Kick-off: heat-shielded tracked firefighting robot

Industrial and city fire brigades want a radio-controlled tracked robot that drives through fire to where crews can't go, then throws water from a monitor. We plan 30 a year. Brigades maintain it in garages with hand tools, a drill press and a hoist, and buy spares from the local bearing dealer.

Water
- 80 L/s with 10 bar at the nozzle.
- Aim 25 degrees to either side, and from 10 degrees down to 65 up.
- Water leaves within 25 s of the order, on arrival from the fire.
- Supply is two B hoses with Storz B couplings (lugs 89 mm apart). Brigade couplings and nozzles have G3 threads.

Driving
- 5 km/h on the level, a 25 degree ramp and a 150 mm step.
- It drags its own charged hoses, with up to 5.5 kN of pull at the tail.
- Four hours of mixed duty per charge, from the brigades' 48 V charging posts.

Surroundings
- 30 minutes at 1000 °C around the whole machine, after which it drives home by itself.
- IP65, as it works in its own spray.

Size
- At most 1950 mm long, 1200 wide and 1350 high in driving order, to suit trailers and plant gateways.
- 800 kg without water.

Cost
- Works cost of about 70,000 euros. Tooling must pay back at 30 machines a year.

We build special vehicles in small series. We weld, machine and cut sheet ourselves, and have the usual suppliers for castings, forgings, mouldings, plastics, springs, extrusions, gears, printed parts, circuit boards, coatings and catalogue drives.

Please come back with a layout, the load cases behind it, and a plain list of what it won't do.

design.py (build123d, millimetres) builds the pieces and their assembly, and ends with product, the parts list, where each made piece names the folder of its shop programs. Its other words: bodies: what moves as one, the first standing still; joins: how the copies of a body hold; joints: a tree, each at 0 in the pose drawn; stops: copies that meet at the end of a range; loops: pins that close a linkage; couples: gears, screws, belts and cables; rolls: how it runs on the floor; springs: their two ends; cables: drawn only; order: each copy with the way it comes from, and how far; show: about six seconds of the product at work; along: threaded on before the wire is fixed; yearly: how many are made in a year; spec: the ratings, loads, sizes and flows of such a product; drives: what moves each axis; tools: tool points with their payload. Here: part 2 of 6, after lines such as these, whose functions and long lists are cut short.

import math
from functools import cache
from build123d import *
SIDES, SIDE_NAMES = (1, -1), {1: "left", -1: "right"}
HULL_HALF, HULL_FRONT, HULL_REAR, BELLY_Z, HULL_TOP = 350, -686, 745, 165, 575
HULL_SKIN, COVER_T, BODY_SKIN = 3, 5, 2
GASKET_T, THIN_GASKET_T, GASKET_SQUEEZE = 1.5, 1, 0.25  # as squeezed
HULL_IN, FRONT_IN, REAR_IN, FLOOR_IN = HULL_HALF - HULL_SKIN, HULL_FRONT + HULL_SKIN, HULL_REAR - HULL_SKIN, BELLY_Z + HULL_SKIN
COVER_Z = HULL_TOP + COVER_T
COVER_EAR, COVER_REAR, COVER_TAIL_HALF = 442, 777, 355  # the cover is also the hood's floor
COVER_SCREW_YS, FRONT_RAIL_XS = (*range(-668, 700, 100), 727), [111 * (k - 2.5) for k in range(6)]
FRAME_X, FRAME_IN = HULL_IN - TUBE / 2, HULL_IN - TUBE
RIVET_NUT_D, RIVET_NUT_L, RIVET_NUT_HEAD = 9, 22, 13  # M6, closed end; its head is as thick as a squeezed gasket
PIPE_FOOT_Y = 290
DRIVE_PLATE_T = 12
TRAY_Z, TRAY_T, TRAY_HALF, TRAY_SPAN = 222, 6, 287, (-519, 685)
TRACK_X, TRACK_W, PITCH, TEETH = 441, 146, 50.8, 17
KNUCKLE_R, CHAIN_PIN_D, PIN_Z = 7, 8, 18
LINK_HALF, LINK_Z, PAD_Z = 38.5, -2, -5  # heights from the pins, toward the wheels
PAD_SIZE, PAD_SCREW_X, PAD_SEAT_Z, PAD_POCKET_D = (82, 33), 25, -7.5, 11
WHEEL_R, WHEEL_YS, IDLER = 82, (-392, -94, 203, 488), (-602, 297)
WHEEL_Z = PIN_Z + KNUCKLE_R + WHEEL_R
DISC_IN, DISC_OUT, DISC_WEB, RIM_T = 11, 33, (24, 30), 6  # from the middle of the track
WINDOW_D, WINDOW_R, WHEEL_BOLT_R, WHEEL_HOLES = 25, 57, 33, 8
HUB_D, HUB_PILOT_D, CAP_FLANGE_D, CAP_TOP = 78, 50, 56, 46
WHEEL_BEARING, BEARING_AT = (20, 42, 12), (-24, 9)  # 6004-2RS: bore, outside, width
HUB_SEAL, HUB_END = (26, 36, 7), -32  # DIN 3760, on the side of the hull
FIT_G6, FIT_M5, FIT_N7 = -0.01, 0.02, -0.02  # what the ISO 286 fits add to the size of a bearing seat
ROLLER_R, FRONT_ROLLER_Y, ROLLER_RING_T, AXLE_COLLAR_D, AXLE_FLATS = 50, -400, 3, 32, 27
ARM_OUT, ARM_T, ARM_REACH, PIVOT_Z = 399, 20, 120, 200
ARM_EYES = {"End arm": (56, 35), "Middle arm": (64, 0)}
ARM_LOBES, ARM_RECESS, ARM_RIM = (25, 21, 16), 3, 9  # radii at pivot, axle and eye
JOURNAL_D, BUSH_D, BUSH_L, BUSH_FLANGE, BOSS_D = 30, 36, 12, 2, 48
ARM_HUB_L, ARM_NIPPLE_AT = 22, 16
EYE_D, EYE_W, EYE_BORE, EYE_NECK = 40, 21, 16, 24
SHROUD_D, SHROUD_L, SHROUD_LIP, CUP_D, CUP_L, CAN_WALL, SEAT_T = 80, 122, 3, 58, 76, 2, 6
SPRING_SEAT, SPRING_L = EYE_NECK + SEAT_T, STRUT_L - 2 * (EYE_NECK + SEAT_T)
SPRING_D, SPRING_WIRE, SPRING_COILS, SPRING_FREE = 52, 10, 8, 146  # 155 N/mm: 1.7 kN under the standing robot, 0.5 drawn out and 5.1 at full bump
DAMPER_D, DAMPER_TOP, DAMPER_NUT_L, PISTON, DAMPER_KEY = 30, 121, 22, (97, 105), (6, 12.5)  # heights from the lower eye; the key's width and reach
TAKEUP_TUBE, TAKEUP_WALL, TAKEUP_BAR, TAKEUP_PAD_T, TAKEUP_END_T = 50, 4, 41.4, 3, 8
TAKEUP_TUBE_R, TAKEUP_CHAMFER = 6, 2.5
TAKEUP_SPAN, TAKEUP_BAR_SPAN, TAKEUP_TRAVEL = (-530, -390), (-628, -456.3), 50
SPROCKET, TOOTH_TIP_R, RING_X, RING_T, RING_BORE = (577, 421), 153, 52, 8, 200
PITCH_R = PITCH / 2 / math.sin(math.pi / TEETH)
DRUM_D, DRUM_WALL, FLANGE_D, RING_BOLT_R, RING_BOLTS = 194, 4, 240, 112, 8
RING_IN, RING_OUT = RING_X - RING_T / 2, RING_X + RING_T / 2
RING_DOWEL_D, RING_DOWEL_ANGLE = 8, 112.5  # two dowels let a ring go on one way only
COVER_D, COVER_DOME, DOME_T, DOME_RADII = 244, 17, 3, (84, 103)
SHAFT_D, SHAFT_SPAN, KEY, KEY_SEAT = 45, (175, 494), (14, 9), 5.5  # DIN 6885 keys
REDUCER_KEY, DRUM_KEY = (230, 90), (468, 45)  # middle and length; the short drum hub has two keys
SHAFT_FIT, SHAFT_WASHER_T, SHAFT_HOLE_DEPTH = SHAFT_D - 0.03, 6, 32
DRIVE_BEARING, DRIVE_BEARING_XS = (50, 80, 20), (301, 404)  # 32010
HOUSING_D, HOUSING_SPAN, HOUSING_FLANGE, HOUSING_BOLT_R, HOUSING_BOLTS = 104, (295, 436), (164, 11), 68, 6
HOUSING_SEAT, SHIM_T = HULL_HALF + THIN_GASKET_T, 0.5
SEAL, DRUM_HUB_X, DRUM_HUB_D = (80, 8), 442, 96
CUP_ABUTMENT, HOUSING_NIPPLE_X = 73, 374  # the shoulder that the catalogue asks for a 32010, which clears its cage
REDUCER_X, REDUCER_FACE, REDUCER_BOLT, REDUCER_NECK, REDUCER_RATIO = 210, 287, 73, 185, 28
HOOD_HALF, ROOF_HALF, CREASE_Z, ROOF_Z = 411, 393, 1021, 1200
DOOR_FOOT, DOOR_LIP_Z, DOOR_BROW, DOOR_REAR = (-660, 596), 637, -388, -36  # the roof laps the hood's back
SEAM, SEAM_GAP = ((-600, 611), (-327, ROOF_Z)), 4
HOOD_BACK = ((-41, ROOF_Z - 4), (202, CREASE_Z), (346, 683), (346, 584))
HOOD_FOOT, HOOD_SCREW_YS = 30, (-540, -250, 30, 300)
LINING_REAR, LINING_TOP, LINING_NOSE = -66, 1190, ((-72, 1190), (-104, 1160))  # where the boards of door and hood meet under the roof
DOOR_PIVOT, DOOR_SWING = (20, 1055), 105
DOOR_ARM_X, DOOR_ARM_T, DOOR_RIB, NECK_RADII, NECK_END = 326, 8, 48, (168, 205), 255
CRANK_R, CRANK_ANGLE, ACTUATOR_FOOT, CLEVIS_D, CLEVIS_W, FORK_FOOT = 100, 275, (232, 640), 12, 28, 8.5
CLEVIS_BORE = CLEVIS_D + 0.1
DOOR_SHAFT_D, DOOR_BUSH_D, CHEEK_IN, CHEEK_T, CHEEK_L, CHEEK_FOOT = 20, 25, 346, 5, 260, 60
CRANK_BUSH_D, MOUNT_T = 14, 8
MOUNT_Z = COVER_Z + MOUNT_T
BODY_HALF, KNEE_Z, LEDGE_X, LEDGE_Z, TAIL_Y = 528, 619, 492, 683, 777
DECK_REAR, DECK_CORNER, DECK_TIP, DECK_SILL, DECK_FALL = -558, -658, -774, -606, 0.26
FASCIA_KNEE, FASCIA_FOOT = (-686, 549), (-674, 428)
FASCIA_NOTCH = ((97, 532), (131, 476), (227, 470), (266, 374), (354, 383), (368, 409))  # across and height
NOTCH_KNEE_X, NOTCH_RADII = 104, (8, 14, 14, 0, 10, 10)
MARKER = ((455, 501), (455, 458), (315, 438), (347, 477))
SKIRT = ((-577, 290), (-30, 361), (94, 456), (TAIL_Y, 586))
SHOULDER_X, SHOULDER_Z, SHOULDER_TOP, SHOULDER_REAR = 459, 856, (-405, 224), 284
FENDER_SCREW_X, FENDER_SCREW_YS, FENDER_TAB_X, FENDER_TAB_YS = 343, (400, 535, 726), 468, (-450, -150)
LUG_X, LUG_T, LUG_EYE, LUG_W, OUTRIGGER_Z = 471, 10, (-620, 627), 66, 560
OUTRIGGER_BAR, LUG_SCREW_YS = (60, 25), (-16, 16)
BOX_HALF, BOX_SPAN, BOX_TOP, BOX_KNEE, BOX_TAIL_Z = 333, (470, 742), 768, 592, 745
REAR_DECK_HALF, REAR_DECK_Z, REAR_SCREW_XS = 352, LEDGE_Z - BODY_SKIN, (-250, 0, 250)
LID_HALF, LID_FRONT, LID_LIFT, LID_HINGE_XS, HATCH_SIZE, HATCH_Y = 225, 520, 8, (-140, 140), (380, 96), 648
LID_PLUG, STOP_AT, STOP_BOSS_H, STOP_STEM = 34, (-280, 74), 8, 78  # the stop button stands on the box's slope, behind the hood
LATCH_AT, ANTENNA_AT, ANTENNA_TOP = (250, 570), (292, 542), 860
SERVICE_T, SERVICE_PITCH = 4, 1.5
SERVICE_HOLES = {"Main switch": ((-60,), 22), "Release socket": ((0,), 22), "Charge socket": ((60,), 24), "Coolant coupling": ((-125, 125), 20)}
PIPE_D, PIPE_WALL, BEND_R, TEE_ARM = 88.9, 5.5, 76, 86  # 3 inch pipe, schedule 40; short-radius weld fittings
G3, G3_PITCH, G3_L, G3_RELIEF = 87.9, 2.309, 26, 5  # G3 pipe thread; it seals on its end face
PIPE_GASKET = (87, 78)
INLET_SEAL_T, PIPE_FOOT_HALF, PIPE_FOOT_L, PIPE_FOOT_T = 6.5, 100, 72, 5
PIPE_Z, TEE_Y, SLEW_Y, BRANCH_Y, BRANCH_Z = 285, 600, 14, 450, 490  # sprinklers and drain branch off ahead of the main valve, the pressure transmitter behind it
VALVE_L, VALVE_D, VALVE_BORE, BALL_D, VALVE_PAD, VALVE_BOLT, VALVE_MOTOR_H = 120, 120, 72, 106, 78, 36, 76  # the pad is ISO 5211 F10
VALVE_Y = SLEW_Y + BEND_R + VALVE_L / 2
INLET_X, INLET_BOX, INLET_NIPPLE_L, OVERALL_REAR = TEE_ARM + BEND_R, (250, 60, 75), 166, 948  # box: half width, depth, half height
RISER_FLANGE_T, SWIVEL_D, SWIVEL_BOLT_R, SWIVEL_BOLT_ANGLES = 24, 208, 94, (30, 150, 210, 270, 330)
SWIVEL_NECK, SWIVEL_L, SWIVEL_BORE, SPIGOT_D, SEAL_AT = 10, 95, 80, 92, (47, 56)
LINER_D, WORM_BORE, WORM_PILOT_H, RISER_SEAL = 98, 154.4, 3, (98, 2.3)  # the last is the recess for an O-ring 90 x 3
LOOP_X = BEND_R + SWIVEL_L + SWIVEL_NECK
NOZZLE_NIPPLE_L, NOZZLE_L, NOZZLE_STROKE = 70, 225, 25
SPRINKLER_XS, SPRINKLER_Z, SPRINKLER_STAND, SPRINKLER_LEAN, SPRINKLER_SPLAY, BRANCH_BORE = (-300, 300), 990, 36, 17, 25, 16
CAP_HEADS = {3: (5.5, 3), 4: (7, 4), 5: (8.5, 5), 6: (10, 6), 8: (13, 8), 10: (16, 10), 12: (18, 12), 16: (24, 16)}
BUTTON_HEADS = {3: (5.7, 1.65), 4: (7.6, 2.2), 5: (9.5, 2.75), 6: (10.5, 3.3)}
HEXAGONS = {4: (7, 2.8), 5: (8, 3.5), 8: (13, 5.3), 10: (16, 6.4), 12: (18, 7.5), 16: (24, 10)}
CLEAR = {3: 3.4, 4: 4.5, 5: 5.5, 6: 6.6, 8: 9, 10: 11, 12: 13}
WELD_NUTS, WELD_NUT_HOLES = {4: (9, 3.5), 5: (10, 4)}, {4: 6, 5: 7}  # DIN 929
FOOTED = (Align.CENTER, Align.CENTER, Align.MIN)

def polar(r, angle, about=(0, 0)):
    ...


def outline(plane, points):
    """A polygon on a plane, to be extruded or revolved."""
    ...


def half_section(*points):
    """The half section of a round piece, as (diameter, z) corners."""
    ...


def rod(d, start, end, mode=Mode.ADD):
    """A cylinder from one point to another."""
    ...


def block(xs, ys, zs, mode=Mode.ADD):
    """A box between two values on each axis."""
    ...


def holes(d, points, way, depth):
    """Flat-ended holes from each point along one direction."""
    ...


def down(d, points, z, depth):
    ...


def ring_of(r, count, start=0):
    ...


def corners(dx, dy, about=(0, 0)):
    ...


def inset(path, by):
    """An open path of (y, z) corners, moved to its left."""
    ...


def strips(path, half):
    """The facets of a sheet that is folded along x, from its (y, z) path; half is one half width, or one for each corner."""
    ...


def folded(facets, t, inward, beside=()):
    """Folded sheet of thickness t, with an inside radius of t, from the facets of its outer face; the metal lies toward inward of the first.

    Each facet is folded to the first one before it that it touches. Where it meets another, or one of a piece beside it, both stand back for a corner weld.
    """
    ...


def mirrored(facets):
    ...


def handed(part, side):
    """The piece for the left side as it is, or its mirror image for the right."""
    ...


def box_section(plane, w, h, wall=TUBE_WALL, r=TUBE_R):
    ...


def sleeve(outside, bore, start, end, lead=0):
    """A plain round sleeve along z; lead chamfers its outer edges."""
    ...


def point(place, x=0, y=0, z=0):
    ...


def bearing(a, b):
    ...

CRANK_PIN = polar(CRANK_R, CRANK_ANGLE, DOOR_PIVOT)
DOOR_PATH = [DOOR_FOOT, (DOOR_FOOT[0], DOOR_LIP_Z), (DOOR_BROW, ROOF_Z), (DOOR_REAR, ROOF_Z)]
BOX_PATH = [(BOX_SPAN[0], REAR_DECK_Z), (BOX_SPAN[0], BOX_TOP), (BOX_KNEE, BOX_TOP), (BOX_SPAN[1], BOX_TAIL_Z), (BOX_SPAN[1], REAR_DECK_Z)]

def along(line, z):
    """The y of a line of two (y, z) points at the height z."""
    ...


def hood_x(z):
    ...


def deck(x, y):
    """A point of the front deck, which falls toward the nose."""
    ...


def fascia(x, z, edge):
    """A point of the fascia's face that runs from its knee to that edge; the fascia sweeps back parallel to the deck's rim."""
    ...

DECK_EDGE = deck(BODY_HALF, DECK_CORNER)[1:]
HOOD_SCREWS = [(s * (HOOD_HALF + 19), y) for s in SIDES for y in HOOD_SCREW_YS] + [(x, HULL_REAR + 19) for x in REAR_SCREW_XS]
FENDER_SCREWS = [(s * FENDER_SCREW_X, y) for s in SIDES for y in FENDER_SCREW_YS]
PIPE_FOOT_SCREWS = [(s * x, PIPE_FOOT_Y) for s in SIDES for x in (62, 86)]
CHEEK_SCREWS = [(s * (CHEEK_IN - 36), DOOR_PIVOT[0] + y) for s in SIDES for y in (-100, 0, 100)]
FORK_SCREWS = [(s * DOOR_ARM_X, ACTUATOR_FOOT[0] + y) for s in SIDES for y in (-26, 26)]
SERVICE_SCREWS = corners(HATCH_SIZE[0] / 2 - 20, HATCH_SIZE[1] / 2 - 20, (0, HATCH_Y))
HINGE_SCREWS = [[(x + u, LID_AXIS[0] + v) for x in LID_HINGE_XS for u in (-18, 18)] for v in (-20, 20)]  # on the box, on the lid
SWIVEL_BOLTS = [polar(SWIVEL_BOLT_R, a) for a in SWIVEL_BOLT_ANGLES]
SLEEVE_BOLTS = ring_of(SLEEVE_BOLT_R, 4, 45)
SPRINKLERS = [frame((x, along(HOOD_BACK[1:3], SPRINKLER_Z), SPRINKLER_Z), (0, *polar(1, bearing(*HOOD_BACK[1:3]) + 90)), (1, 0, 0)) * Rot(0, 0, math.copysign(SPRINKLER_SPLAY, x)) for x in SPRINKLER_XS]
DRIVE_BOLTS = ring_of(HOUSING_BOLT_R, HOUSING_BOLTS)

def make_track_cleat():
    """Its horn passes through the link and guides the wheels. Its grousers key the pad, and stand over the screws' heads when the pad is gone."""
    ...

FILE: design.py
@cache
def make_track_pad():
    """Vulcanised onto its cleat, with 6 mm to wear; a fire uses it up, and the robot comes back on the grousers."""
    with BuildPart() as p:
        with BuildSketch(Plane.XY.offset(PAD_Z)):
            RectangleRounded(*PAD_SIZE, 4)
        extrude(amount=-(PIN_Z + PAD_Z), taper=4)
        chamfer(p.edges().group_by(Axis.Z)[0], 1.5)
        add(make_track_cleat(), mode=Mode.SUBTRACT)
        down(PAD_POCKET_D, [(s * PAD_SCREW_X, 0) for s in SIDES], PAD_Z, PIN_Z)
    return p.part


def wheel_disc(bolt_hole):
    rim, (web_in, web_out) = 2 * WHEEL_R, DISC_WEB
    with BuildPart() as p:
        revolve(half_section((HUB_PILOT_D, web_in), (rim - 2 * RIM_T, web_in), (rim - 2 * RIM_T, DISC_IN), (rim - 3, DISC_IN), (rim, DISC_IN + 1.5), (rim, DISC_OUT - 1.5),
                             (rim - 3, DISC_OUT), (rim - 2 * RIM_T, DISC_OUT), (rim - 2 * RIM_T - 4, web_out), (HUB_PILOT_D, web_out)), Axis.Z)
        down(WINDOW_D, ring_of(WINDOW_R, WHEEL_HOLES), web_out, web_out - web_in)
        down(bolt_hole, WHEEL_BOLTS, web_out, web_out - web_in)
    return p.part


WHEEL_BOLTS = ring_of(WHEEL_BOLT_R, WHEEL_HOLES, 180 / WHEEL_HOLES)
CAP_SEAT = BEARING_AT[1] + WHEEL_BEARING[2]
WHEEL_BORE = [(CAP_FLANGE_D, DISC_WEB[0]), (CAP_FLANGE_D, CAP_SEAT), (WHEEL_BEARING[1] + 1, CAP_SEAT), (WHEEL_BEARING[1] + FIT_N7, CAP_SEAT - 0.5), (WHEEL_BEARING[1] + FIT_N7, BEARING_AT[0]),
              (HUB_SEAL[1], BEARING_AT[0]), (HUB_SEAL[1], HUB_END + 0.5), (HUB_SEAL[1] + 1, HUB_END)]
ROLLER_SCREWS = ring_of(WHEEL_BOLT_R, 4, 45)


@cache
def make_outer_disc():
    return wheel_disc(CLEAR[5])


@cache
def make_inner_disc():
    return wheel_disc(5)


@cache
def make_wheel_hub():
    web, end = DISC_WEB[0], HUB_END
    with BuildPart() as p:
        revolve(half_section((HUB_PILOT_D - 1.5, end), (HUB_PILOT_D - 0.1, end + 0.7), (HUB_PILOT_D - 0.1, -web), (HUB_D - 1, -web), (HUB_D, 0.5 - web), (HUB_D, web - 0.5), (HUB_D - 1, web), *WHEEL_BORE), Axis.Z)
        down(CLEAR[5], WHEEL_BOLTS, web, 2 * web)
    return p.part


@cache
def make_hub_cap():
    """The outer disc, which it centres, clamps its flange on the outer bearing; it lifts out when the disc is off."""
    flange, body = CAP_FLANGE_D - 0.08, HUB_PILOT_D - 0.1
    with BuildPart() as p:
        revolve(half_section((36, CAP_SEAT), (flange - 1, CAP_SEAT), (flange, CAP_SEAT + 0.5), (flange, DISC_WEB[0]), (body, DISC_WEB[0]), (body, CAP_TOP - 8), (body - 14, CAP_TOP),
                             (0, CAP_TOP), (0, CAP_TOP - 8), (36, CAP_TOP - 8)), Axis.Z)
    return p.part


@cache
def make_bearing_spacer():
    return sleeve(26, WHEEL_BEARING[0] + 0.5, BEARING_AT[0] + WHEEL_BEARING[2], BEARING_AT[1], 0.3)


AXLE_SEAT = ARM_OUT - TRACK_X


@cache
def make_axle():
    """M20 x 1.5 into the arm, the seal's track, two sliding seats for the 6004, and M16 x 1.5 for the nut that clamps them."""
    seat, root, collar = WHEEL_BEARING[0] + FIT_G6, AXLE_SEAT + 1 - ARM_T, -DISC_OUT
    with BuildPart() as p:
        revolve(half_section((0, root), (17.6, root), (20, root + 1.2), (20, AXLE_SEAT - 3), (17.6, AXLE_SEAT - 3), (17.6, AXLE_SEAT), (AXLE_COLLAR_D, AXLE_SEAT), (AXLE_COLLAR_D, collar), (HUB_SEAL[0], collar),
                             (HUB_SEAL[0], BEARING_AT[0] - 1), (HUB_SEAL[0] - 1, BEARING_AT[0]),
                             (seat, BEARING_AT[0]), (seat, CAP_SEAT - 1.2), (seat - 1.4, CAP_SEAT - 0.5), (13.6, CAP_SEAT - 0.5), (13.6, CAP_SEAT + 2), (16, CAP_SEAT + 2), (16, CAP_SEAT + 10.8), (13.6, CAP_SEAT + 12), (0, CAP_SEAT + 12)), Axis.Z)
        for s in SIDES:  # spanner flats
            block((s * AXLE_FLATS / 2, s * AXLE_COLLAR_D), (-12, 12), (AXLE_SEAT, collar), Mode.SUBTRACT)
    return p.part


@cache
def make_return_roller():
    d, end, web = 2 * ROLLER_R, HUB_END, DISC_WEB[0]
    with BuildPart() as p:
        revolve(half_section((d - 3, end), (d, end + 1.5), (d, -DISC_IN), (56, -DISC_IN), (56, DISC_IN), (d, DISC_IN), (d, web - 1.5), (d - 3, web), *WHEEL_BORE), Axis.Z)
        down(5, ROLLER_SCREWS, web, web - DISC_IN)
    return p.part


@cache
def make_roller_ring():
    """Clamps the roller's cap, as the outer disc does on a wheel."""
    top = DISC_WEB[0] + ROLLER_RING_T
    with BuildPart() as p:
        add(sleeve(HUB_D + 2, HUB_PILOT_D + 0.4, DISC_WEB[0], top))
        down(CLEAR[5], ROLLER_SCREWS, top, ROLLER_RING_T)
    return p.part


# ======================================================================== Suspension
def arm_outline(kind, less=0):
    """The three lobes of an arm, joined by their tangents."""
    lobes = list(zip(((0, 0), (ARM_REACH, WHEEL_Z - PIVOT_Z), ARM_EYES[kind]), ARM_LOBES))
    touch = []
    for (a, ra), (b, rb) in zip(lobes, lobes[1:] + lobes[:1]):
        normal = bearing(a, b) - math.degrees(math.acos((ra - rb) / math.dist(a, b)))
        touch += [polar(ra - less, normal, a), polar(rb - less, normal, b)]
    with BuildSketch() as sketch:
        Polygon(*touch, align=None)
        for at, r in lobes:
            with Locations(at):
                Circle(r if less else r - less, mode=Mode.SUBTRACT if less else Mode.ADD)
        if less:
            fillet(sketch.vertices(), 4.5)
    return sketch.sketch


def swing_arm(kind):
    with BuildPart() as p:
        extrude(arm_outline(kind), ARM_T / 2, both=True)
        for s in SIDES:
            extrude(arm_outline(kind, ARM_RIM).moved(Pos(0, 0, s * ARM_T / 2)), ARM_RECESS, dir=(0, 0, -s), mode=Mode.SUBTRACT)
        for d, at in ((BUSH_D, (0, 0)), (20, (ARM_REACH, WHEEL_Z - PIVOT_Z)), (EYE_BORE, ARM_EYES[kind])):
            down(d, [at], ARM_T / 2, ARM_T)
    return p.part


@cache
def make_end_arm():
    return swing_arm("End arm")


@cache
def make_middle_arm():
    return swing_arm("Middle arm")


@cache
def make_arm_hub():
    """Welded to the arm and bored with it, so that two bushes stand 32 apart with grease between them; z = 0 is its inner end."""
    with BuildPart() as p:
        add(sleeve(BOSS_D, BUSH_D, 0, ARM_HUB_L, 1))
        holes(6, [(BOSS_D / 2, 0, ARM_NIPPLE_AT)], (-1, 0, 0), BOSS_D / 2)
    return p.part


def flanged_bush(bore, seat, length, flange_t):
    """z = 0 is the underside of the flange; the body is 0.08 tight in its seat, and its shaft leaves room for the bore to close by as much."""
    body, flange = seat + 0.08, seat + 10
    with BuildPart() as p:
        revolve(half_section((bore + 1, -flange_t), (flange, -flange_t), (flange, 0), (body, 0), (body, length - 0.7), (body - 1, length), (bore + 1, length), (bore, length - 0.5), (bore, 0.5 - flange_t)), Axis.Z)
    return p.part


@cache
def make_arm_bush():
    return flanged_bush(JOURNAL_D, BUSH_D, BUSH_L, BUSH_FLANGE)


@cache
def make_pivot_cap():
    with BuildPart() as p:
        revolve(half_section((CLEAR[12], 0), (42, 0), (42, 4), (32, 6), (32, 15), (30, 16), (19, 16), (19, 5), (CLEAR[12], 5)), Axis.Z)
    return p.part


@cache
def make_strut_shroud():
    return sleeve(SHROUD_D, SHROUD_D - 2 * CAN_WALL, -SHROUD_LIP, SHROUD_L)


@cache
def make_strut_cup():
    return sleeve(CUP_D, CUP_D - 2 * CAN_WALL, 0, CUP_L)


def can_floor(d, drains=()):
    """A spring seat, welded into the end of its tube. A notch takes the damper's key, so that the can holds it while the eye is tightened."""
    (wide, reach), r = DAMPER_KEY, d / 2 - CAN_WALL - 0.05
    with BuildPart() as p:
        with BuildSketch():
            Circle(r)
            Circle(EYE_BORE / 2 + 0.25, mode=Mode.SUBTRACT)
            Rectangle(reach + 0.5, wide + 0.4, align=(Align.MIN, Align.CENTER), mode=Mode.SUBTRACT)
            for s in drains:
                with Locations((0, s * r)):
                    Circle(5, mode=Mode.SUBTRACT)
        extrude(amount=SEAT_T)
    return p.part


@cache
def make_shroud_floor():
    return can_floor(SHROUD_D)


@cache
def make_cup_floor():
    return can_floor(CUP_D, SIDES)


@cache
def make_strut_spring():
    return sleeve(SPRING_D, SPRING_D - 2 * SPRING_WIRE, 0, SPRING_L)


@cache
def make_takeup_pad():
    with BuildPart() as p:
        block((0, TAKEUP_PAD_T), (TAKEUP_SPAN[0] - 8, TAKEUP_SPAN[1] + 16), (-40, 40))
    return p.part


@cache
def make_takeup_sleeve():
    with BuildPart() as p:
        extrude(box_section(Plane.XZ.offset(-TAKEUP_SPAN[1]), TAKEUP_TUBE, TAKEUP_TUBE, TAKEUP_WALL, TAKEUP_TUBE_R), TAKEUP_SPAN[1] - TAKEUP_SPAN[0])
    return p.part


@cache
def make_takeup_end():
    with BuildPart() as p:
        with BuildSketch():
            RectangleRounded(TAKEUP_TUBE - 2, TAKEUP_TUBE - 2, 5)
            Circle(8.25, mode=Mode.SUBTRACT)
        extrude(amount=TAKEUP_END_T)
    return p.part


@cache
def make_takeup_bar():
    """Carries the idler's axle, M20 x 1.5, and is the nut of the M16 jack bolt."""
    half = TAKEUP_BAR / 2
    with BuildPart() as p:
        block((-half, half), TAKEUP_BAR_SPAN, (-half, half))
        chamfer(p.edges().filter_by(Axis.Y), TAKEUP_CHAMFER)
        holes(20, [(half, IDLER[0], 0)], (-1, 0, 0), TAKEUP_BAR)
        holes(16, [(0, TAKEUP_BAR_SPAN[1], 0)], (0, -1, 0), 84)
    return p.part


# ======================================================================== Track drive; z of the drum hub, shaft, housing, thermal break and reducer post is the distance from the robot's middle
RING_BOLT_SPOTS = ring_of(RING_BOLT_R, RING_BOLTS)
RING_DOWELS = [polar(RING_BOLT_R, s * RING_DOWEL_ANGLE) for s in SIDES]
GAP_R, FLANK_ANGLE = 8, 30
GAP_CENTRE = PITCH_R - KNUCKLE_R - 0.05 + GAP_R


@cache
def make_sprocket_ring():
    root = polar(GAP_R, 90 + FLANK_ANGLE)
    tip = polar(26, FLANK_ANGLE, root)
    with BuildPart() as p:
        with BuildSketch():
            Circle(TOOTH_TIP_R)
            Circle(RING_BORE / 2, mode=Mode.SUBTRACT)
            with PolarLocations(GAP_CENTRE, TEETH):
                Circle(GAP_R, mode=Mode.SUBTRACT)
                Polygon((root[0], -root[1]), (tip[0], -tip[1]), tip, root, align=None, mode=Mode.SUBTRACT)
        extrude(amount=RING_T)
        down(CLEAR[6], RING_BOLT_SPOTS, RING_T, RING_T)
        down(RING_DOWEL_D, RING_DOWELS, RING_T, RING_T)
    return p.part


def drum_flange(bore):
    """The holes of both flanges are drilled in line after welding."""
    with BuildPart() as p:
        revolve(half_section((bore, 0), (FLANGE_D, 0), (FLANGE_D, RING_T), (bore, RING_T)), Axis.Z)
        down(6, RING_BOLT_SPOTS, RING_T, RING_T)
        down(RING_DOWEL_D, RING_DOWELS, RING_T, RING_T)
    return p.part


@cache
def make_drum_disc():
    return drum_flange(DRUM_HUB_D + 0.3)


@cache
def make_drum_flange():
    return drum_flange(DRUM_D - 2 * DRUM_WALL - 6)


@cache
def make_drum_barrel():
    return sleeve(DRUM_D, DRUM_D - 2 * DRUM_WALL, RING_T - RING_IN, RING_IN - RING_T)


DRUM_END, DRUM_HUB_END = TRACK_X + RING_IN, SHAFT_SPAN[1] + 1
KEYWAY_TO, KEY_SEATS = SHAFT_D / 2 + 3.8, ((1, REDUCER_KEY), (1, DRUM_KEY), (-1, DRUM_KEY))
DOME_DEPTH = COVER_DOME - DOME_T


@cache
def make_drum_hub():
    with BuildPart() as p:
        revolve(half_section((SHAFT_D + 2, DRUM_HUB_X), (DRUM_HUB_D - 2, DRUM_HUB_X), (DRUM_HUB_D, DRUM_HUB_X + 1), (DRUM_HUB_D, DRUM_HUB_END - 1), (DRUM_HUB_D - 2, DRUM_HUB_END),
                             (SHAFT_D, DRUM_HUB_END), (SHAFT_D, DRUM_HUB_X + 1)), Axis.Z)
        block((-KEYWAY_TO, KEYWAY_TO), (-KEY[0] / 2, KEY[0] / 2), (DRUM_HUB_X, DRUM_HUB_END), Mode.SUBTRACT)
    return p.part


@cache
def make_sprocket_cover():
    """A spun dish; z = 0 is the inside of its crown."""
    inside = [(0, 0), (DOME_RADII[0], 0), (DOME_RADII[1], DOME_DEPTH), (COVER_D / 2, DOME_DEPTH)]
    outside = inset(inside, -DOME_T)
    with BuildPart() as p:
        with BuildSketch(Plane.XZ) as section:
            Polygon(*outside, *inside[::-1], align=None)
            for r, spots in ((6, (inside[1], outside[2])), (6 + DOME_T, (outside[1], inside[2]))):
                fillet([v for v in section.vertices() if any(math.dist((v.X, v.Y), at) < 0.01 for at in spots)], r)
        revolve(axis=Axis.Z)
        down(CLEAR[6], RING_BOLT_SPOTS, DOME_DEPTH, DOME_T)
    return p.part


@cache
def make_shaft_washer():
    return sleeve(58, CLEAR[12], 0, SHAFT_WASHER_T)


@cache
def make_drive_shaft():
    """The keys carry the torque either way round; the M12 end bolts only hold it lengthwise, and are set with threadlocker."""
    (start, end), seat, width, (inner, outer), d = SHAFT_SPAN, DRIVE_BEARING[0] + FIT_M5, DRIVE_BEARING[2], DRIVE_BEARING_XS, SHAFT_FIT
    with BuildPart() as p:
        revolve(half_section((0, start + SHAFT_HOLE_DEPTH + 3.6), (12, start + SHAFT_HOLE_DEPTH), (12, start), (d - 2, start), (d, start + 1), (d, REDUCER_FACE + 2), (seat - 2, REDUCER_FACE + 2), (seat, REDUCER_FACE + 3), (seat, inner + width), (57, inner + width), (57, outer), (seat, outer),
                             (seat, DRUM_HUB_X - 2), (seat - 2, DRUM_HUB_X), (d, DRUM_HUB_X), (d, end - 1), (d - 2, end), (12, end), (12, end - SHAFT_HOLE_DEPTH), (0, end - SHAFT_HOLE_DEPTH - 3.6)), Axis.Z)
        for side, (middle, length) in KEY_SEATS:
            with BuildSketch(Plane.YZ.offset(side * (SHAFT_D / 2 - KEY_SEAT))):
                with Locations((0, middle)):
                    SlotOverall(length, KEY[0], rotation=90)
            extrude(amount=side * KEY_SEAT, mode=Mode.SUBTRACT)
    return p.part


@cache
def make_bearing_housing():
    """One land stops the outer cup and the seal; with the seal out, a drift reaches the cup's back."""
    (start, end), (flange, t), bore, stop = HOUSING_SPAN, HOUSING_FLANGE, DRIVE_BEARING[1] + FIT_N7, DRIVE_BEARING_XS[1] + DRIVE_BEARING[2]
    with BuildPart() as p:
        revolve(half_section((bore + 2, start), (HOUSING_D - 2, start), (HOUSING_D, start + 1), (HOUSING_D, HOUSING_SEAT), (flange, HOUSING_SEAT), (flange, HOUSING_SEAT + t - 1), (flange - 2, HOUSING_SEAT + t), (HOUSING_D, HOUSING_SEAT + t),
                             (HOUSING_D, end - 2), (HOUSING_D - 4, end), (SEAL[0] + 1, end), (SEAL[0], end - 0.5), (SEAL[0], end - SEAL[1]), (CUP_ABUTMENT, end - SEAL[1]), (CUP_ABUTMENT, stop),
                             (bore, stop), (bore, start + 1)), Axis.Z)
        down(CLEAR[10], DRIVE_BOLTS, HOUSING_SEAT + t, t)
        holes(6, [(0, -HOUSING_D / 2, HOUSING_NIPPLE_X)], (0, 1, 0), HOUSING_D / 2)
    return p.part


@cache
def make_thermal_break():
    """Centres the reducer in the housing, and bears on the inner bearing through the shim that sets the end float."""
    spigot, shoulder, end = DRIVE_BEARING[1] - 0.1, HOUSING_SPAN[0] - 1, DRIVE_BEARING_XS[0] - SHIM_T
    with BuildPart() as p:
        revolve(half_section((68, REDUCER_FACE), (HOUSING_D, REDUCER_FACE), (HOUSING_D, shoulder), (spigot, shoulder), (spigot, end - 0.5), (spigot - 1, end),
                             (CUP_ABUTMENT, end), (CUP_ABUTMENT, shoulder - 1), (68, shoulder - 1)), Axis.Z)
    return p.part


@cache
def make_reducer_post():
    return sleeve(24, CLEAR[10], REDUCER_FACE, HULL_IN - DRIVE_PLATE_T, 0.5)


# ======================================================================== Hood and door
def hood_side_facets():
    top = HOOD_BACK[0][1]
    lower = [(along(SEAM, SEAM[0][1]), COVER_Z + BODY_SKIN), SEAM[0], (along(SEAM, CREASE_Z), CREASE_Z), *HOOD_BACK[1:3], (HOOD_BACK[-1][0], COVER_Z + BODY_SKIN)]
    upper = [(along(SEAM, CREASE_Z), CREASE_Z), (along(SEAM, top), top), *HOOD_BACK[:2]]
    foot = [(HOOD_HALF, *lower[0]), (HOOD_HALF + HOOD_FOOT, lower[0][0] + HOOD_FOOT, lower[0][1]), (HOOD_HALF + HOOD_FOOT, *lower[-1]), (HOOD_HALF, *lower[-1])]
    return [[(hood_x(z), y, z) for y, z in facet] for facet in (lower, upper)] + [foot]


def hood_side(side):
    with BuildPart() as p:
        add(folded(hood_side_facets(), BODY_SKIN, (-1, 0, 0)))
        down(CLEAR[5], [(x, y) for x, y in HOOD_SCREWS if x > HOOD_HALF], COVER_Z + BODY_SKIN, BODY_SKIN)
    return handed(p.part, side)


@cache
def make_left_hood_side():
    return hood_side(1)


@cache
def make_right_hood_side():
    return hood_side(-1)


@cache
def make_hood_back():
    facets = strips(HOOD_BACK, [hood_x(z) - BODY_SKIN - 0.05 for _, z in HOOD_BACK])
    with BuildPart() as p:
        add(folded([facets[1], facets[0], facets[2]], BODY_SKIN, (0, -1, 0)))
        for at in SPRINKLERS:
            rod(17, point(at), point(at, z=-BODY_SKIN), Mode.SUBTRACT)
    return p.part


def door_facets():
    crease = (along(DOOR_PATH[1:3], CREASE_Z), CREASE_Z)
    face = [(hood_x(z), y, z) for y, z in (DOOR_PATH[1], crease, DOOR_PATH[2])]
    lip, _, roof = strips(DOOR_PATH, [hood_x(z) for _, z in DOOR_PATH])
    return [face + mirrored([face])[0][::-1], lip, roof]


def door_return_facets():
    seam = lambda z: (along(SEAM, z) - SEAM_GAP, z)
    face = lambda z: (along(DOOR_PATH[1:3], z), z)
    top = ROOF_Z - BODY_SKIN - 0.05
    lower, upper = [DOOR_FOOT, DOOR_PATH[1], face(CREASE_Z), seam(CREASE_Z), seam(SEAM[0][1])], [face(CREASE_Z), face(top), seam(top), seam(CREASE_Z)]
    return [[(hood_x(z), y, z) for y, z in facet] for facet in (lower, upper)]


@cache
def make_door_skin():
    """Front and roof: the roof opens with the door, so that the jet can rise to 75 degrees."""
    with BuildPart() as p:
        add(folded(door_facets(), BODY_SKIN, (0, 1, 0), door_return_facets() + mirrored(door_return_facets())))
    return p.part


def door_return(side):
    with BuildPart() as p:
        add(folded(door_return_facets(), BODY_SKIN, (-1, 0, 0), door_facets()))
    return handed(p.part, side)


@cache
def make_left_door_return():
    return door_return(1)


@cache
def make_right_door_return():
    return door_return(-1)


DOOR_INSIDE = inset(DOOR_PATH, -BODY_SKIN)


def door_layer(depth, foot):
    """The section of what lines the door's front and roof; its rear edge clears the fixed hood as the door swings."""
    inner, brow = inset(DOOR_INSIDE, -depth), DOOR_INSIDE[2]
    return [(along(DOOR_INSIDE[1:3], foot), foot), (along(DOOR_INSIDE[1:3], brow[1] - 4), brow[1] - 4), (brow[0] + 4, brow[1]), (LINING_REAR, brow[1]),
            (LINING_REAR - 10 - depth, inner[2][1]), inner[2], (along(inner[1:3], foot), foot)]


@cache
def make_door_arm():
    """A rib under the door's front and roof, and a swan neck round the hood's rim to the pivot."""
    inner, outer = NECK_RADII
    with BuildPart() as p:
        with BuildSketch(Plane.YZ):
            with Locations(DOOR_PIVOT):
                Circle(outer)
                Circle(inner, mode=Mode.SUBTRACT)
            Polygon(DOOR_PIVOT, *[polar(2 * outer, a, DOOR_PIVOT) for a in (137, 195, NECK_END)], align=None, mode=Mode.INTERSECT)
            Polygon(*door_layer(DOOR_RIB, 700)[::-1], align=None)
            for angle, reach, wide in ((NECK_END, (inner + outer) / 2, outer - inner), (CRANK_ANGLE, CRANK_R, 32)):
                with Locations(polar(reach / 2, angle, DOOR_PIVOT)):
                    SlotCenterToCenter(reach, wide, rotation=angle)
            with Locations(DOOR_PIVOT):
                Circle(26)
            for amount in (5, -5):  # rounds the inside corners
                offset(amount=amount)
            with Locations(DOOR_PIVOT):
                Circle(DOOR_BUSH_D / 2, mode=Mode.SUBTRACT)
            with Locations(CRANK_PIN):
                Circle(CRANK_BUSH_D / 2, mode=Mode.SUBTRACT)
        extrude(amount=DOOR_ARM_T / 2, both=True)
    return p.part


DOOR_BUSH_FLANGE = CHEEK_IN - 0.3 - DOOR_ARM_X - DOOR_ARM_T / 2


@cache
def make_door_bush():
    return flanged_bush(DOOR_SHAFT_D, DOOR_BUSH_D, DOOR_ARM_T + 8, DOOR_BUSH_FLANGE)


@cache
def make_door_shaft():
    """Bright bar, tapped M10 at both ends."""
    with BuildPart() as p:
        rod(DOOR_SHAFT_D - 0.15, (0, 0, -CHEEK_IN), (0, 0, CHEEK_IN))
        chamfer(p.edges().filter_by(GeomType.CIRCLE), 1)
        for s in SIDES:
            holes(10, [(0, 0, s * CHEEK_IN)], (0, 0, -s), 26)
    return p.part


@cache
def make_door_cheek():
    """Carries one end of the door's shaft; its origin lies under the pivot."""
    x, foot, top, half = CHEEK_IN + CHEEK_T, MOUNT_Z, DOOR_PIVOT[1], CHEEK_L / 2
    wall = [(x, -half, foot), (x, half, foot), (x, half, foot + 50), (x, 26, top), (x, -26, top), (x, -half, foot + 50)]
    with BuildPart() as p:
        add(folded([wall, [(x, -half, foot), (x, half, foot), (x - CHEEK_FOOT, half, foot), (x - CHEEK_FOOT, -half, foot)]], CHEEK_T, (-1, 0, 0)))
        rod(52, (CHEEK_IN, 0, top), (x, 0, top))
        holes(10.5, [(x, 0, top)], (-1, 0, 0), CHEEK_T)
        for d, z in ((130, foot + 130), (80, foot + 270)):
            holes(d, [(x, 0, z)], (-1, 0, 0), CHEEK_T)
        down(CLEAR[6], [(u, v - DOOR_PIVOT[0]) for u, v in CHEEK_SCREWS if u > 0], foot + CHEEK_T, CHEEK_T)
    return p.part


FORK_L, FORK_EAR, FORK_SLOT = 72, 26, (14.5, 24)  # the slot's width, and its depth under the pin


@cache
def make_actuator_fork():
    """Milled from flat bar, as the ears stand too close to be folded."""
    high, (slot, below) = ACTUATOR_FOOT[1] - MOUNT_Z, FORK_SLOT
    with BuildPart() as p:
        Box(CLEVIS_W, FORK_L, FORK_FOOT, align=FOOTED)
        Box(CLEVIS_W, FORK_EAR, high + FORK_EAR / 2, align=FOOTED)
        block((-slot / 2, slot / 2), (-FORK_EAR, FORK_EAR), (high - below, high + FORK_EAR), Mode.SUBTRACT)
        holes(CLEVIS_BORE, [(-CLEVIS_W / 2, 0, high)], (1, 0, 0), CLEVIS_W)
        down(CLEAR[6], [(0, y - ACTUATOR_FOOT[0]) for x, y in FORK_SCREWS if x > 0], FORK_FOOT, FORK_FOOT)
    return p.part


@cache
def make_door_mount():
    """A tapped bar, welded on the cover under cheek and fork; it clears four of the cover's screws."""
    outer, front, rear = CHEEK_IN + CHEEK_T, DOOR_PIVOT[0] - CHEEK_L / 2, ACTUATOR_FOOT[0] + FORK_L / 2
    with BuildPart() as p:
        block((outer - CHEEK_FOOT, outer), (front, rear), (-MOUNT_T / 2, MOUNT_T / 2))
        down(6, [(x, y) for x, y in CHEEK_SCREWS + FORK_SCREWS if x > 0], MOUNT_T / 2, MOUNT_T)
        down(14, [(FRAME_X, y) for y in COVER_SCREW_YS if front < y < rear], MOUNT_T / 2, MOUNT_T)
    return p.part

# ======================================================================== Fascia, fenders and rear housing
def fascia_facets():
    knee_z = FASCIA_KNEE[1] + (deck(0, DECK_TIP)[2] - DECK_EDGE[1]) * (1 - NOTCH_KNEE_X / BODY_HALF)
    knee = [fascia(BODY_HALF, FASCIA_KNEE[1], FASCIA_FOOT), fascia(NOTCH_KNEE_X, knee_z, FASCIA_FOOT)]
    lower = knee + [fascia(x, z, FASCIA_FOOT) for x, z in FASCIA_NOTCH[1:]] + [(BODY_HALF, *FASCIA_FOOT)]
    upper = knee + [fascia(x, FASCIA_NOTCH[0][1], DECK_EDGE) for x in (FASCIA_NOTCH[0][0], 0)] + [deck(0, DECK_TIP), deck(BODY_HALF, DECK_CORNER)]
    return [lower, upper]


def deck_facet():
    half = [deck(BODY_HALF, DECK_CORNER), deck(BODY_HALF, DECK_REAR - 1), deck(HOOD_HALF + 2, DECK_REAR - 1), deck(HOOD_HALF + 2, DECK_SILL)]
    return [deck(0, DECK_TIP), *half, *mirrored([half])[0][::-1]]


def fascia_half(side):
    with BuildPart() as p:
        add(folded(fascia_facets(), BODY_SKIN, (0, 1, 0), [deck_facet(), *mirrored(fascia_facets())]))
        for k, ((x, z), r) in enumerate(zip(FASCIA_NOTCH, NOTCH_RADII)):
            if r:
                corner = Vector(fascia(x, z, FASCIA_FOOT if k else DECK_EDGE))
                fillet(min(p.edges(), key=lambda e: (e.center() - corner).length), r)
        window = Face(Wire.make_polygon([fascia(x, z, FASCIA_FOOT) for x, z in MARKER]))
        extrude(window, BODY_SKIN, both=True, mode=Mode.SUBTRACT)
    return handed(p.part, side)


@cache
def make_left_fascia():
    return fascia_half(1)


@cache
def make_right_fascia():
    return fascia_half(-1)


@cache
def make_front_deck():
    half = LUG_T / 2 + 0.04
    with BuildPart() as p:
        add(folded([deck_facet()], BODY_SKIN, (0, 0, -1), fascia_facets() + mirrored(fascia_facets())))
        for s in SIDES:
            slot = [deck(s * LUG_X + u, LUG_EYE[0] + v) for u, v in ((-half, -LUG_W / 2 - 0.8), (half, -LUG_W / 2 - 0.8), (half, LUG_W / 2 + 0.3), (-half, LUG_W / 2 + 0.3))]
            extrude(Face(Wire.make_polygon(slot)), 2 * BODY_SKIN, both=True, mode=Mode.SUBTRACT)
    return p.part


@cache
def make_lifting_lug():
    y, z = LUG_EYE
    front, rear = deck(0, y - LUG_W / 2)[1:], deck(0, y + LUG_W / 2)[1:]
    with BuildPart() as p:
        with BuildSketch(Plane.YZ):
            Polygon((front[0], OUTRIGGER_Z - 18), (rear[0], OUTRIGGER_Z - 18), rear, polar(19, 40, LUG_EYE), polar(19, 160, LUG_EYE), front, align=None)
            with Locations(LUG_EYE):
                Circle(19)
                Circle(9, mode=Mode.SUBTRACT)
            with Locations(*[(y + v, OUTRIGGER_Z) for v in LUG_SCREW_YS]):
                Circle(CLEAR[10] / 2, mode=Mode.SUBTRACT)
        extrude(amount=LUG_T / 2, both=True)
    return p.part


SHOULDER_FRONT = ((DECK_REAR, KNEE_Z), (SHOULDER_TOP[0], SHOULDER_Z))
FENDER_X = BODY_HALF + BODY_SKIN + 0.2  # it covers the ends of fascia and deck


def fender(side):
    x, front, inner = FENDER_X, along(SHOULDER_FRONT, LEDGE_Z) + 2.5, HOOD_HALF + 2
    skirt = [(x, y, z) for y, z in ((DECK_REAR + 2.5, KNEE_Z), DECK_EDGE, FASCIA_KNEE, FASCIA_FOOT, *SKIRT, (TAIL_Y, KNEE_Z))]
    bevel = [skirt[0], skirt[-1], (LEDGE_X, TAIL_Y, LEDGE_Z), (LEDGE_X, front, LEDGE_Z)]
    ledge = [(u, v, LEDGE_Z) for u, v in ((LEDGE_X, front), (LEDGE_X, TAIL_Y), (BOX_HALF + 2, TAIL_Y), (BOX_HALF + 2, HOOD_BACK[-1][0] + 2), (inner, HOOD_BACK[-1][0] + 2), (inner, front))]
    with BuildPart() as p:
        add(folded([skirt, bevel, ledge], BODY_SKIN, (-1, 0, 0)))
        down(CLEAR[5], [(FENDER_SCREW_X, y) for y in FENDER_SCREW_YS], LEDGE_Z, BODY_SKIN)
    return handed(p.part, side)


@cache
def make_left_fender():
    return fender(1)


@cache
def make_right_fender():
    return fender(-1)


def shoulder(side):
    inner, foot, (front, rear) = HOOD_HALF + 2, LEDGE_Z + 0.4, SHOULDER_TOP
    nose, knee = (LEDGE_X - 2, along(SHOULDER_FRONT, foot), foot), KNEE_Z + 1.5
    flank = [nose, (LEDGE_X - 2, SHOULDER_REAR, foot), (SHOULDER_X, rear, SHOULDER_Z), (SHOULDER_X, front, SHOULDER_Z)]
    heel = tuple(Vector(flank[1]) + (Vector(flank[2]) - Vector(flank[1])).normalized() * 0.5)
    top, back = [[a, b, (inner, *b[1:]), (inner, *a[1:])] for a, b in (flank[2:], (heel, flank[2]))]
    cheek = [flank[3], nose, (BODY_HALF - 1, along(SHOULDER_FRONT, knee), knee), (inner, along(SHOULDER_FRONT, knee), knee), (inner, front, SHOULDER_Z)]
    with BuildPart() as p:
        add(folded([flank, top, back], BODY_SKIN, (-1, 0, 0), [cheek]))
    return handed(p.part, side), cheek, [flank, top]


@cache
def make_left_shoulder():
    return shoulder(1)[0]


@cache
def make_right_shoulder():
    return shoulder(-1)[0]


def shoulder_front(side):
    _, cheek, beside = shoulder(1)
    with BuildPart() as p:
        add(folded([cheek], BODY_SKIN, (0, 1, 0), beside))
    return handed(p.part, side)


@cache
def make_left_shoulder_front():
    return shoulder_front(1)


@cache
def make_right_shoulder_front():
    return shoulder_front(-1)


@cache
def make_fender_tab():
    """Welded inside the fender and screwed to the hull cover from below."""
    x, inner = FENDER_X - BODY_SKIN, FENDER_TAB_X - 14
    with BuildPart() as p:
        add(folded([[(inner, -20, COVER_Z), (x, -20, COVER_Z), (x, 20, COVER_Z), (inner, 20, COVER_Z)],
                    [(x, -20, COVER_Z), (x, 20, COVER_Z), (x, 20, COVER_Z + 32), (x, -20, COVER_Z + 32)]], COVER_T, (0, 0, 1)))
        down(5, [(FENDER_TAB_X, 0)], COVER_Z + COVER_T, COVER_T)
    return p.part


@cache
def make_rear_deck():
    front, foot, half = HOOD_BACK[-1][0], COVER_Z + BODY_SKIN, REAR_DECK_HALF
    top, back, flange = strips([(front, REAR_DECK_Z), (HULL_REAR, REAR_DECK_Z), (HULL_REAR, foot), (COVER_REAR, foot)], half)
    walls = [[(s * half, front, REAR_DECK_Z), (s * half, HULL_REAR, REAR_DECK_Z), (s * half, HULL_REAR, foot), (s * half, front, foot)] for s in SIDES]
    with BuildPart() as p:
        add(folded([top, back, flange, *walls], BODY_SKIN, (0, 0, -1)))
        block((-SERVICE_WINDOW[0], SERVICE_WINDOW[0]), (HATCH_Y - SERVICE_WINDOW[1], HATCH_Y + SERVICE_WINDOW[1]), (REAR_DECK_Z - BODY_SKIN, REAR_DECK_Z), Mode.SUBTRACT)
        down(WELD_NUT_HOLES[5], FENDER_SCREWS, REAR_DECK_Z, BODY_SKIN)
        down(WELD_NUT_HOLES[4], SERVICE_SCREWS, REAR_DECK_Z, BODY_SKIN)
        down(30, [end for _, end in LEAD_WAYS], REAR_DECK_Z, BODY_SKIN)
        down(CLEAR[5], [(x, y) for x, y in HOOD_SCREWS if y > HULL_REAR], foot, BODY_SKIN)
    return p.part


SERVICE_WINDOW = (152, 24)
BOX_SLOPE = Plane((0, *BOX_PATH[2]), (1, 0, 0), (0, *polar(1, bearing(*BOX_PATH[2:4]) + 90)))
STOP = BOX_SLOPE.location * Pos(*STOP_AT, 0)
LEAD_X, LEAD_Z = 88, 655  # where the leads of the antennas and the stop button leave the service well
LEAD_WAYS = [((s * LEAD_X, HATCH_Y - 12), (s * ANTENNA_AT[0], ANTENNA_AT[1])) for s in SIDES] + [((-LEAD_X, HATCH_Y + 14), point(STOP, z=-100)[:2])]


def hatch_outline(grow):
    with BuildSketch(BOX_SLOPE) as sketch:
        with Locations((0, HATCH_Y - BOX_KNEE + 1)):
            RectangleRounded(*(v + 2 * grow for v in HATCH_SIZE), 10)
    return sketch.sketch


@cache
def make_service_box():
    facets = strips(BOX_PATH, BOX_HALF - BODY_SKIN)
    with BuildPart() as p:
        add(folded([facets[2], facets[1], facets[0], facets[3]], BODY_SKIN, (0, 0, -1)))
        extrude(hatch_outline(0), -BODY_SKIN, mode=Mode.SUBTRACT)
        rod(26, point(STOP), point(STOP, z=-BODY_SKIN), Mode.SUBTRACT)
        down(WELD_NUT_HOLES[4], HINGE_SCREWS[0], BOX_TOP, BODY_SKIN)
        down(WELD_NUT_HOLES[5], [LATCH_AT], BOX_TOP, BODY_SKIN)
        down(CLEAR[12], [(s * ANTENNA_AT[0], ANTENNA_AT[1]) for s in SIDES], BOX_TOP, BODY_SKIN)
    return p.part


@cache
def make_service_box_end():
    with BuildPart() as p:
        extrude(outline(Plane.YZ, BOX_PATH), BODY_SKIN / 2, both=True)
    return p.part


@cache
def make_stop_boss():
    """Welded on the box, and tapped M22 x 1.5 for the stop button."""
    with BuildPart() as p:
        revolve(half_section((22, -BODY_SKIN), (25.8, -BODY_SKIN), (25.8, 0), (36, 0), (36, STOP_BOSS_H - 1), (34, STOP_BOSS_H), (22, STOP_BOSS_H)), Axis.Z)
    return p.part


LID_PATH = [(LID_FRONT, BOX_TOP + LID_LIFT), *inset(BOX_PATH, LID_LIFT)[2:4], (BOX_SPAN[1] + LID_LIFT, BOX_TAIL_Z - 30)]


@cache
def make_service_lid():
    facets = strips(LID_PATH, LID_HALF)
    with BuildPart() as p:
        add(folded([facets[1], facets[0], facets[2]], BODY_SKIN, (0, 0, -1)))
        down(WELD_NUT_HOLES[4], HINGE_SCREWS[1], BOX_TOP + LID_LIFT, BODY_SKIN)
    return p.part


@cache
def make_service_panel():
    with BuildPart() as p:
        with BuildSketch(Plane.XY.offset(REAR_DECK_Z)):
            with Locations((0, HATCH_Y)):
                RectangleRounded(HATCH_SIZE[0] - 20, HATCH_SIZE[1] - 20, 6)
        extrude(amount=SERVICE_T)
        down(CLEAR[4], SERVICE_SCREWS, REAR_DECK_Z + SERVICE_T, SERVICE_T)
        for xs, d in SERVICE_HOLES.values():
            down(d, [(x, HATCH_Y) for x in xs], REAR_DECK_Z + SERVICE_T, SERVICE_T)
    return p.part


# ======================================================================== Waterway and monitor
PIPE_BORE = PIPE_D - 2 * PIPE_WALL
RISER_FOOT, RISER_TOP = PIPE_Z + BEND_R, HULL_TOP - RISER_FLANGE_T + 8
MAIN_PIPE_FRONT = VALVE_Y + VALVE_L / 2


@cache
def make_main_pipe():
    with BuildPart() as p:
        add(sleeve(PIPE_D, PIPE_BORE, MAIN_PIPE_FRONT, TEE_Y - TEE_ARM))
        holes(BRANCH_BORE, [(0, -PIPE_D, BRANCH_Y)], (0, 1, 0), 2 * PIPE_D)
    return p.part


@cache
def make_riser():
    with BuildPart() as p:
        add(sleeve(PIPE_D, PIPE_BORE, RISER_FOOT, RISER_TOP))
        holes(BRANCH_BORE, [(0, 0, BRANCH_Z)], (0, 1, 0), PIPE_D)
    return p.part


@cache
def make_loop_pipe():
    return sleeve(PIPE_D, PIPE_BORE, 0, LOOP_X - BEND_R)


def nipple(length):
    """Weld end at z = 0, G3 thread at the other."""
    root, relief = length - G3_L, length - G3_L - G3_RELIEF
    with BuildPart() as p:
        revolve(half_section((78, 0), (PIPE_D - 3, 0), (PIPE_D, 1.5), (PIPE_D, relief), (84.5, relief), (84.5, root), (G3, root), (G3, length - 1.7), (84.5, length), (78, length)), Axis.Z)
    return p.part


@cache
def make_inlet_nipple():
    return nipple(INLET_NIPPLE_L)


@cache
def make_nozzle_nipple():
    return nipple(NOZZLE_NIPPLE_L)


@cache
def make_riser_flange():
    """z = 0 is its top; the slew spigot's neck bears on a gasket in its recess, and an O-ring seals the hole in the cover."""
    foot, socket, neck = -RISER_FLANGE_T, RISER_TOP - HULL_TOP, COVER_T - SWIVEL_NECK
    with BuildPart() as p:
        revolve(half_section((PIPE_D + 0.3, foot), (110, foot), (116, foot + 8), (SWIVEL_D, foot + 8), (SWIVEL_D, 0), (RISER_SEAL[0], 0), (RISER_SEAL[0], -RISER_SEAL[1]),
                             (PIPE_D + 1.3, -RISER_SEAL[1]), (PIPE_D + 0.3, -RISER_SEAL[1] - 0.5), (PIPE_D + 0.3, neck - 0.2),
                             (PIPE_GASKET[0] + 0.1, neck - 0.2), (PIPE_GASKET[0] + 0.1, neck - GASKET_T), (SWIVEL_BORE, neck - GASKET_T), (SWIVEL_BORE, socket), (PIPE_D + 0.3, socket)), Axis.Z)
        down(8, SWIVEL_BOLTS, 0, RISER_FLANGE_T)
    return p.part


@cache
def make_pipe_foot():
    """A double saddle over a cross tube. It is welded to the main pipe in the pipework's jig."""
    front, rear, top = PIPE_FOOT_Y - PIPE_FOOT_L / 2, PIPE_FOOT_Y + PIPE_FOOT_L / 2, PIPE_Z - 12
    facets = strips([(front, top), (front, TRAY_Z), (rear, TRAY_Z), (rear, top)], PIPE_FOOT_HALF)
    with BuildPart() as p:
        add(folded([facets[1], facets[0], facets[2]], PIPE_FOOT_T, (0, 0, 1)))
        holes(PIPE_D + 0.2, [(0, front, PIPE_Z)], (0, 1, 0), PIPE_FOOT_L)
        down(CLEAR[6], PIPE_FOOT_SCREWS, TRAY_Z + PIPE_FOOT_T, PIPE_FOOT_T)
    return p.part


SLEEVE_FLANGE_T = 10
FLANGE_T, GEARBOX_TOP, WHEEL_TOP, SLEEVE_FOOT, SPIGOT_TOP = 12, 60, 64, 38, 62  # heights along a swivel's axis


@cache
def make_swivel_spigot():
    """The fixed half of a water swivel, with two grooves for O-rings of 3 mm cord, and a pilot that centres the worm housing on them. It is cast, and turned all over."""
    d, pilot, step = SPIGOT_D - 0.2, WORM_BORE - 0.05, FLANGE_T + WORM_PILOT_H
    grooves = [corner for z in SEAL_AT for corner in ((d, z - 2), (87, z - 2), (87, z + 2), (d, z + 2))]
    with BuildPart() as p:
        revolve(half_section((SWIVEL_BORE, -SWIVEL_NECK), (PIPE_D - 1, -SWIVEL_NECK), (PIPE_D, 0.5 - SWIVEL_NECK), (PIPE_D, 0), (SWIVEL_D, 0), (SWIVEL_D, FLANGE_T),
                             (pilot, FLANGE_T), (pilot, step - 0.7), (pilot - 1.4, step), (d, step), *grooves, (d, SPIGOT_TOP - 1), (d - 2, SPIGOT_TOP), (SWIVEL_BORE, SPIGOT_TOP)), Axis.Z)
        down(CLEAR[8], SWIVEL_BOLTS, FLANGE_T, FLANGE_T)
    return p.part


@cache
def make_swivel_sleeve():
    """The turning half: it pilots in the worm wheel, and its neck is welded to an elbow."""
    top = WHEEL_TOP + SLEEVE_FLANGE_T
    with BuildPart() as p:
        revolve(half_section((LINER_D + 1, SLEEVE_FOOT), (104.5, SLEEVE_FOOT), (105.9, SLEEVE_FOOT + 0.7), (105.9, WHEEL_TOP), (154, WHEEL_TOP), (154, top), (PIPE_D + 8, top), (PIPE_D, top + 4), (PIPE_D, SWIVEL_L - 1.5),
                             (PIPE_D - 3, SWIVEL_L), (SWIVEL_BORE, SWIVEL_L), (SWIVEL_BORE, SPIGOT_TOP + 1), (LINER_D, SPIGOT_TOP + 1), (LINER_D, SLEEVE_FOOT + 0.5)), Axis.Z)
        down(CLEAR[8], SLEEVE_BOLTS, top, top - WHEEL_TOP)
    return p.part


@cache
def make_swivel_liner():
    """The bronze bore in which spigot and O-rings run; it is 0.09 tight in the sleeve, and goes in after welding."""
    d, top = LINER_D + 0.09, SPIGOT_TOP + 1
    with BuildPart() as p:
        revolve(half_section((SPIGOT_D + 2, SLEEVE_FOOT), (d, SLEEVE_FOOT), (d, top - 1), (d - 1.4, top), (SPIGOT_D, top), (SPIGOT_D, SLEEVE_FOOT + 3)), Axis.Z)
    return p.part


IMAGER_X, RAM_SWEEP = -147, 98  # the nozzle's ram sweeps a radius of 94 as it is screwed on
IMAGER_SCREWS = corners(38, 36, (IMAGER_X, -BEND_R - 16))
IMAGER_SHELF_Z = -30


@cache
def make_imager_bracket():
    """Its origin is the middle of the pitch axis; the upright is welded along the nipple."""
    x, z, front, rear = -PIPE_D / 2, IMAGER_SHELF_Z, -BEND_R - 32, -BEND_R - 4
    plate = [(x, rear, z), (x - 36, rear + 36, z), (IMAGER_X - 47, rear + 36, z), (IMAGER_X - 47, front - 30, z), (-RAM_SWEEP, front - 30, z), (-RAM_SWEEP, front - 8, z), (8 - RAM_SWEEP, front, z), (x, front, z)]
    with BuildPart() as p:
        add(folded([plate, [(x, rear, z), (x, front, z), (x, front, 14), (x, rear, 14)]], COVER_T, (0, 0, 1)))
        down(4, IMAGER_SCREWS, z + COVER_T, COVER_T)
    return p.part


# ======================================================================== Standard parts
def hexagon(across, z0, z1, mode=Mode.ADD):
    extrude(outline(Plane.XY.offset(z0), ring_of(across / math.sqrt(3), 6)), z1 - z0, mode=mode)


@cache
def cap_screw(d, length):
    head, high = CAP_HEADS[d]
    with BuildPart() as p:
        revolve(half_section((0, -length), (d, -length), (d, 0), (head, 0), (head, 0.9 * high), (0.9 * head, high), (0, high)), Axis.Z)
        hexagon(0.8 * d, 0.45 * high, high, Mode.SUBTRACT)
    return p.part


@cache
def button_screw(d, length):
    head, high = BUTTON_HEADS[d]
    with BuildPart() as p:
        revolve(half_section((0, -length), (d, -length), (d, 0), (head, 0), (head, 0.15 * high), (0.85 * head, 0.55 * high), (0.45 * head, high), (0, high)), Axis.Z)
        hexagon(0.6 * d, 0.4 * high, high, Mode.SUBTRACT)
    return p.part


@cache
def hex_bolt(d, length):
    with BuildPart() as p:
        rod(d, (0, 0, -length), (0, 0, 0))
        hexagon(HEXAGONS[d][0], 0, HEXAGONS[d][1])
    return p.part


@cache
def nut(d, high):
    across = HEXAGONS[d][0]
    with BuildPart() as p:
        hexagon(across, 0, high)
        revolve(half_section((d, 0), (across - 0.2, 0), (1.2 * across, 0.08 * across), (1.2 * across, high - 0.08 * across), (across - 0.2, high), (d, high)), Axis.Z, mode=Mode.INTERSECT)
    return p.part


@cache
def weld_nut(d):
    """Its pilot stands in the sheet's hole, under z = 0."""
    across, high = WELD_NUTS[d]
    with BuildPart() as p:
        hexagon(across, 0, high)
        revolve(half_section((d, 0), (across - 0.2, 0), (1.2 * across, 0.08 * across), (1.2 * across, high), (d, high)), Axis.Z, mode=Mode.INTERSECT)
        add(sleeve(WELD_NUT_HOLES[d] - 0.05, d, -0.7, 0))
    return p.part


@cache
def ring(outside, bore, length):
    return sleeve(outside, bore, 0, length)


@cache
def make_crank_bush():
    """A wrapped bush, ISO 3547."""
    return ring(CRANK_BUSH_D + 0.04, CLEVIS_BORE, DOOR_ARM_T)


@cache
def o_ring(bore):
    with BuildPart() as p:
        Torus(bore / 2 + 1.5, 1.5)
    return p.part


@cache
def parallel_key(middle, length):
    with BuildPart() as p:
        with BuildSketch(Plane.YZ.offset(SHAFT_D / 2 - KEY_SEAT)):
            with Locations((0, middle)):
                SlotOverall(length, KEY[0], rotation=90)
        extrude(amount=KEY[1])
    return p.part


@cache
def make_rivet_nut():
    """z = 0 is the underside of its head; the bulge that setting raises behind the wall is left off."""
    end = -RIVET_NUT_L
    with BuildPart() as p:
        revolve(half_section((0, end), (RIVET_NUT_D, end), (RIVET_NUT_D, 0), (RIVET_NUT_HEAD, 0), (RIVET_NUT_HEAD, GASKET_T), (7, GASKET_T), (7, -6), (6, -6), (6, end + 2), (0, end + 2)), Axis.Z)
    return p.part


def unsqueezed(t):
    """A gasket is drawn as sold, and so into what squeezes it."""
    return t / (1 - GASKET_SQUEEZE)
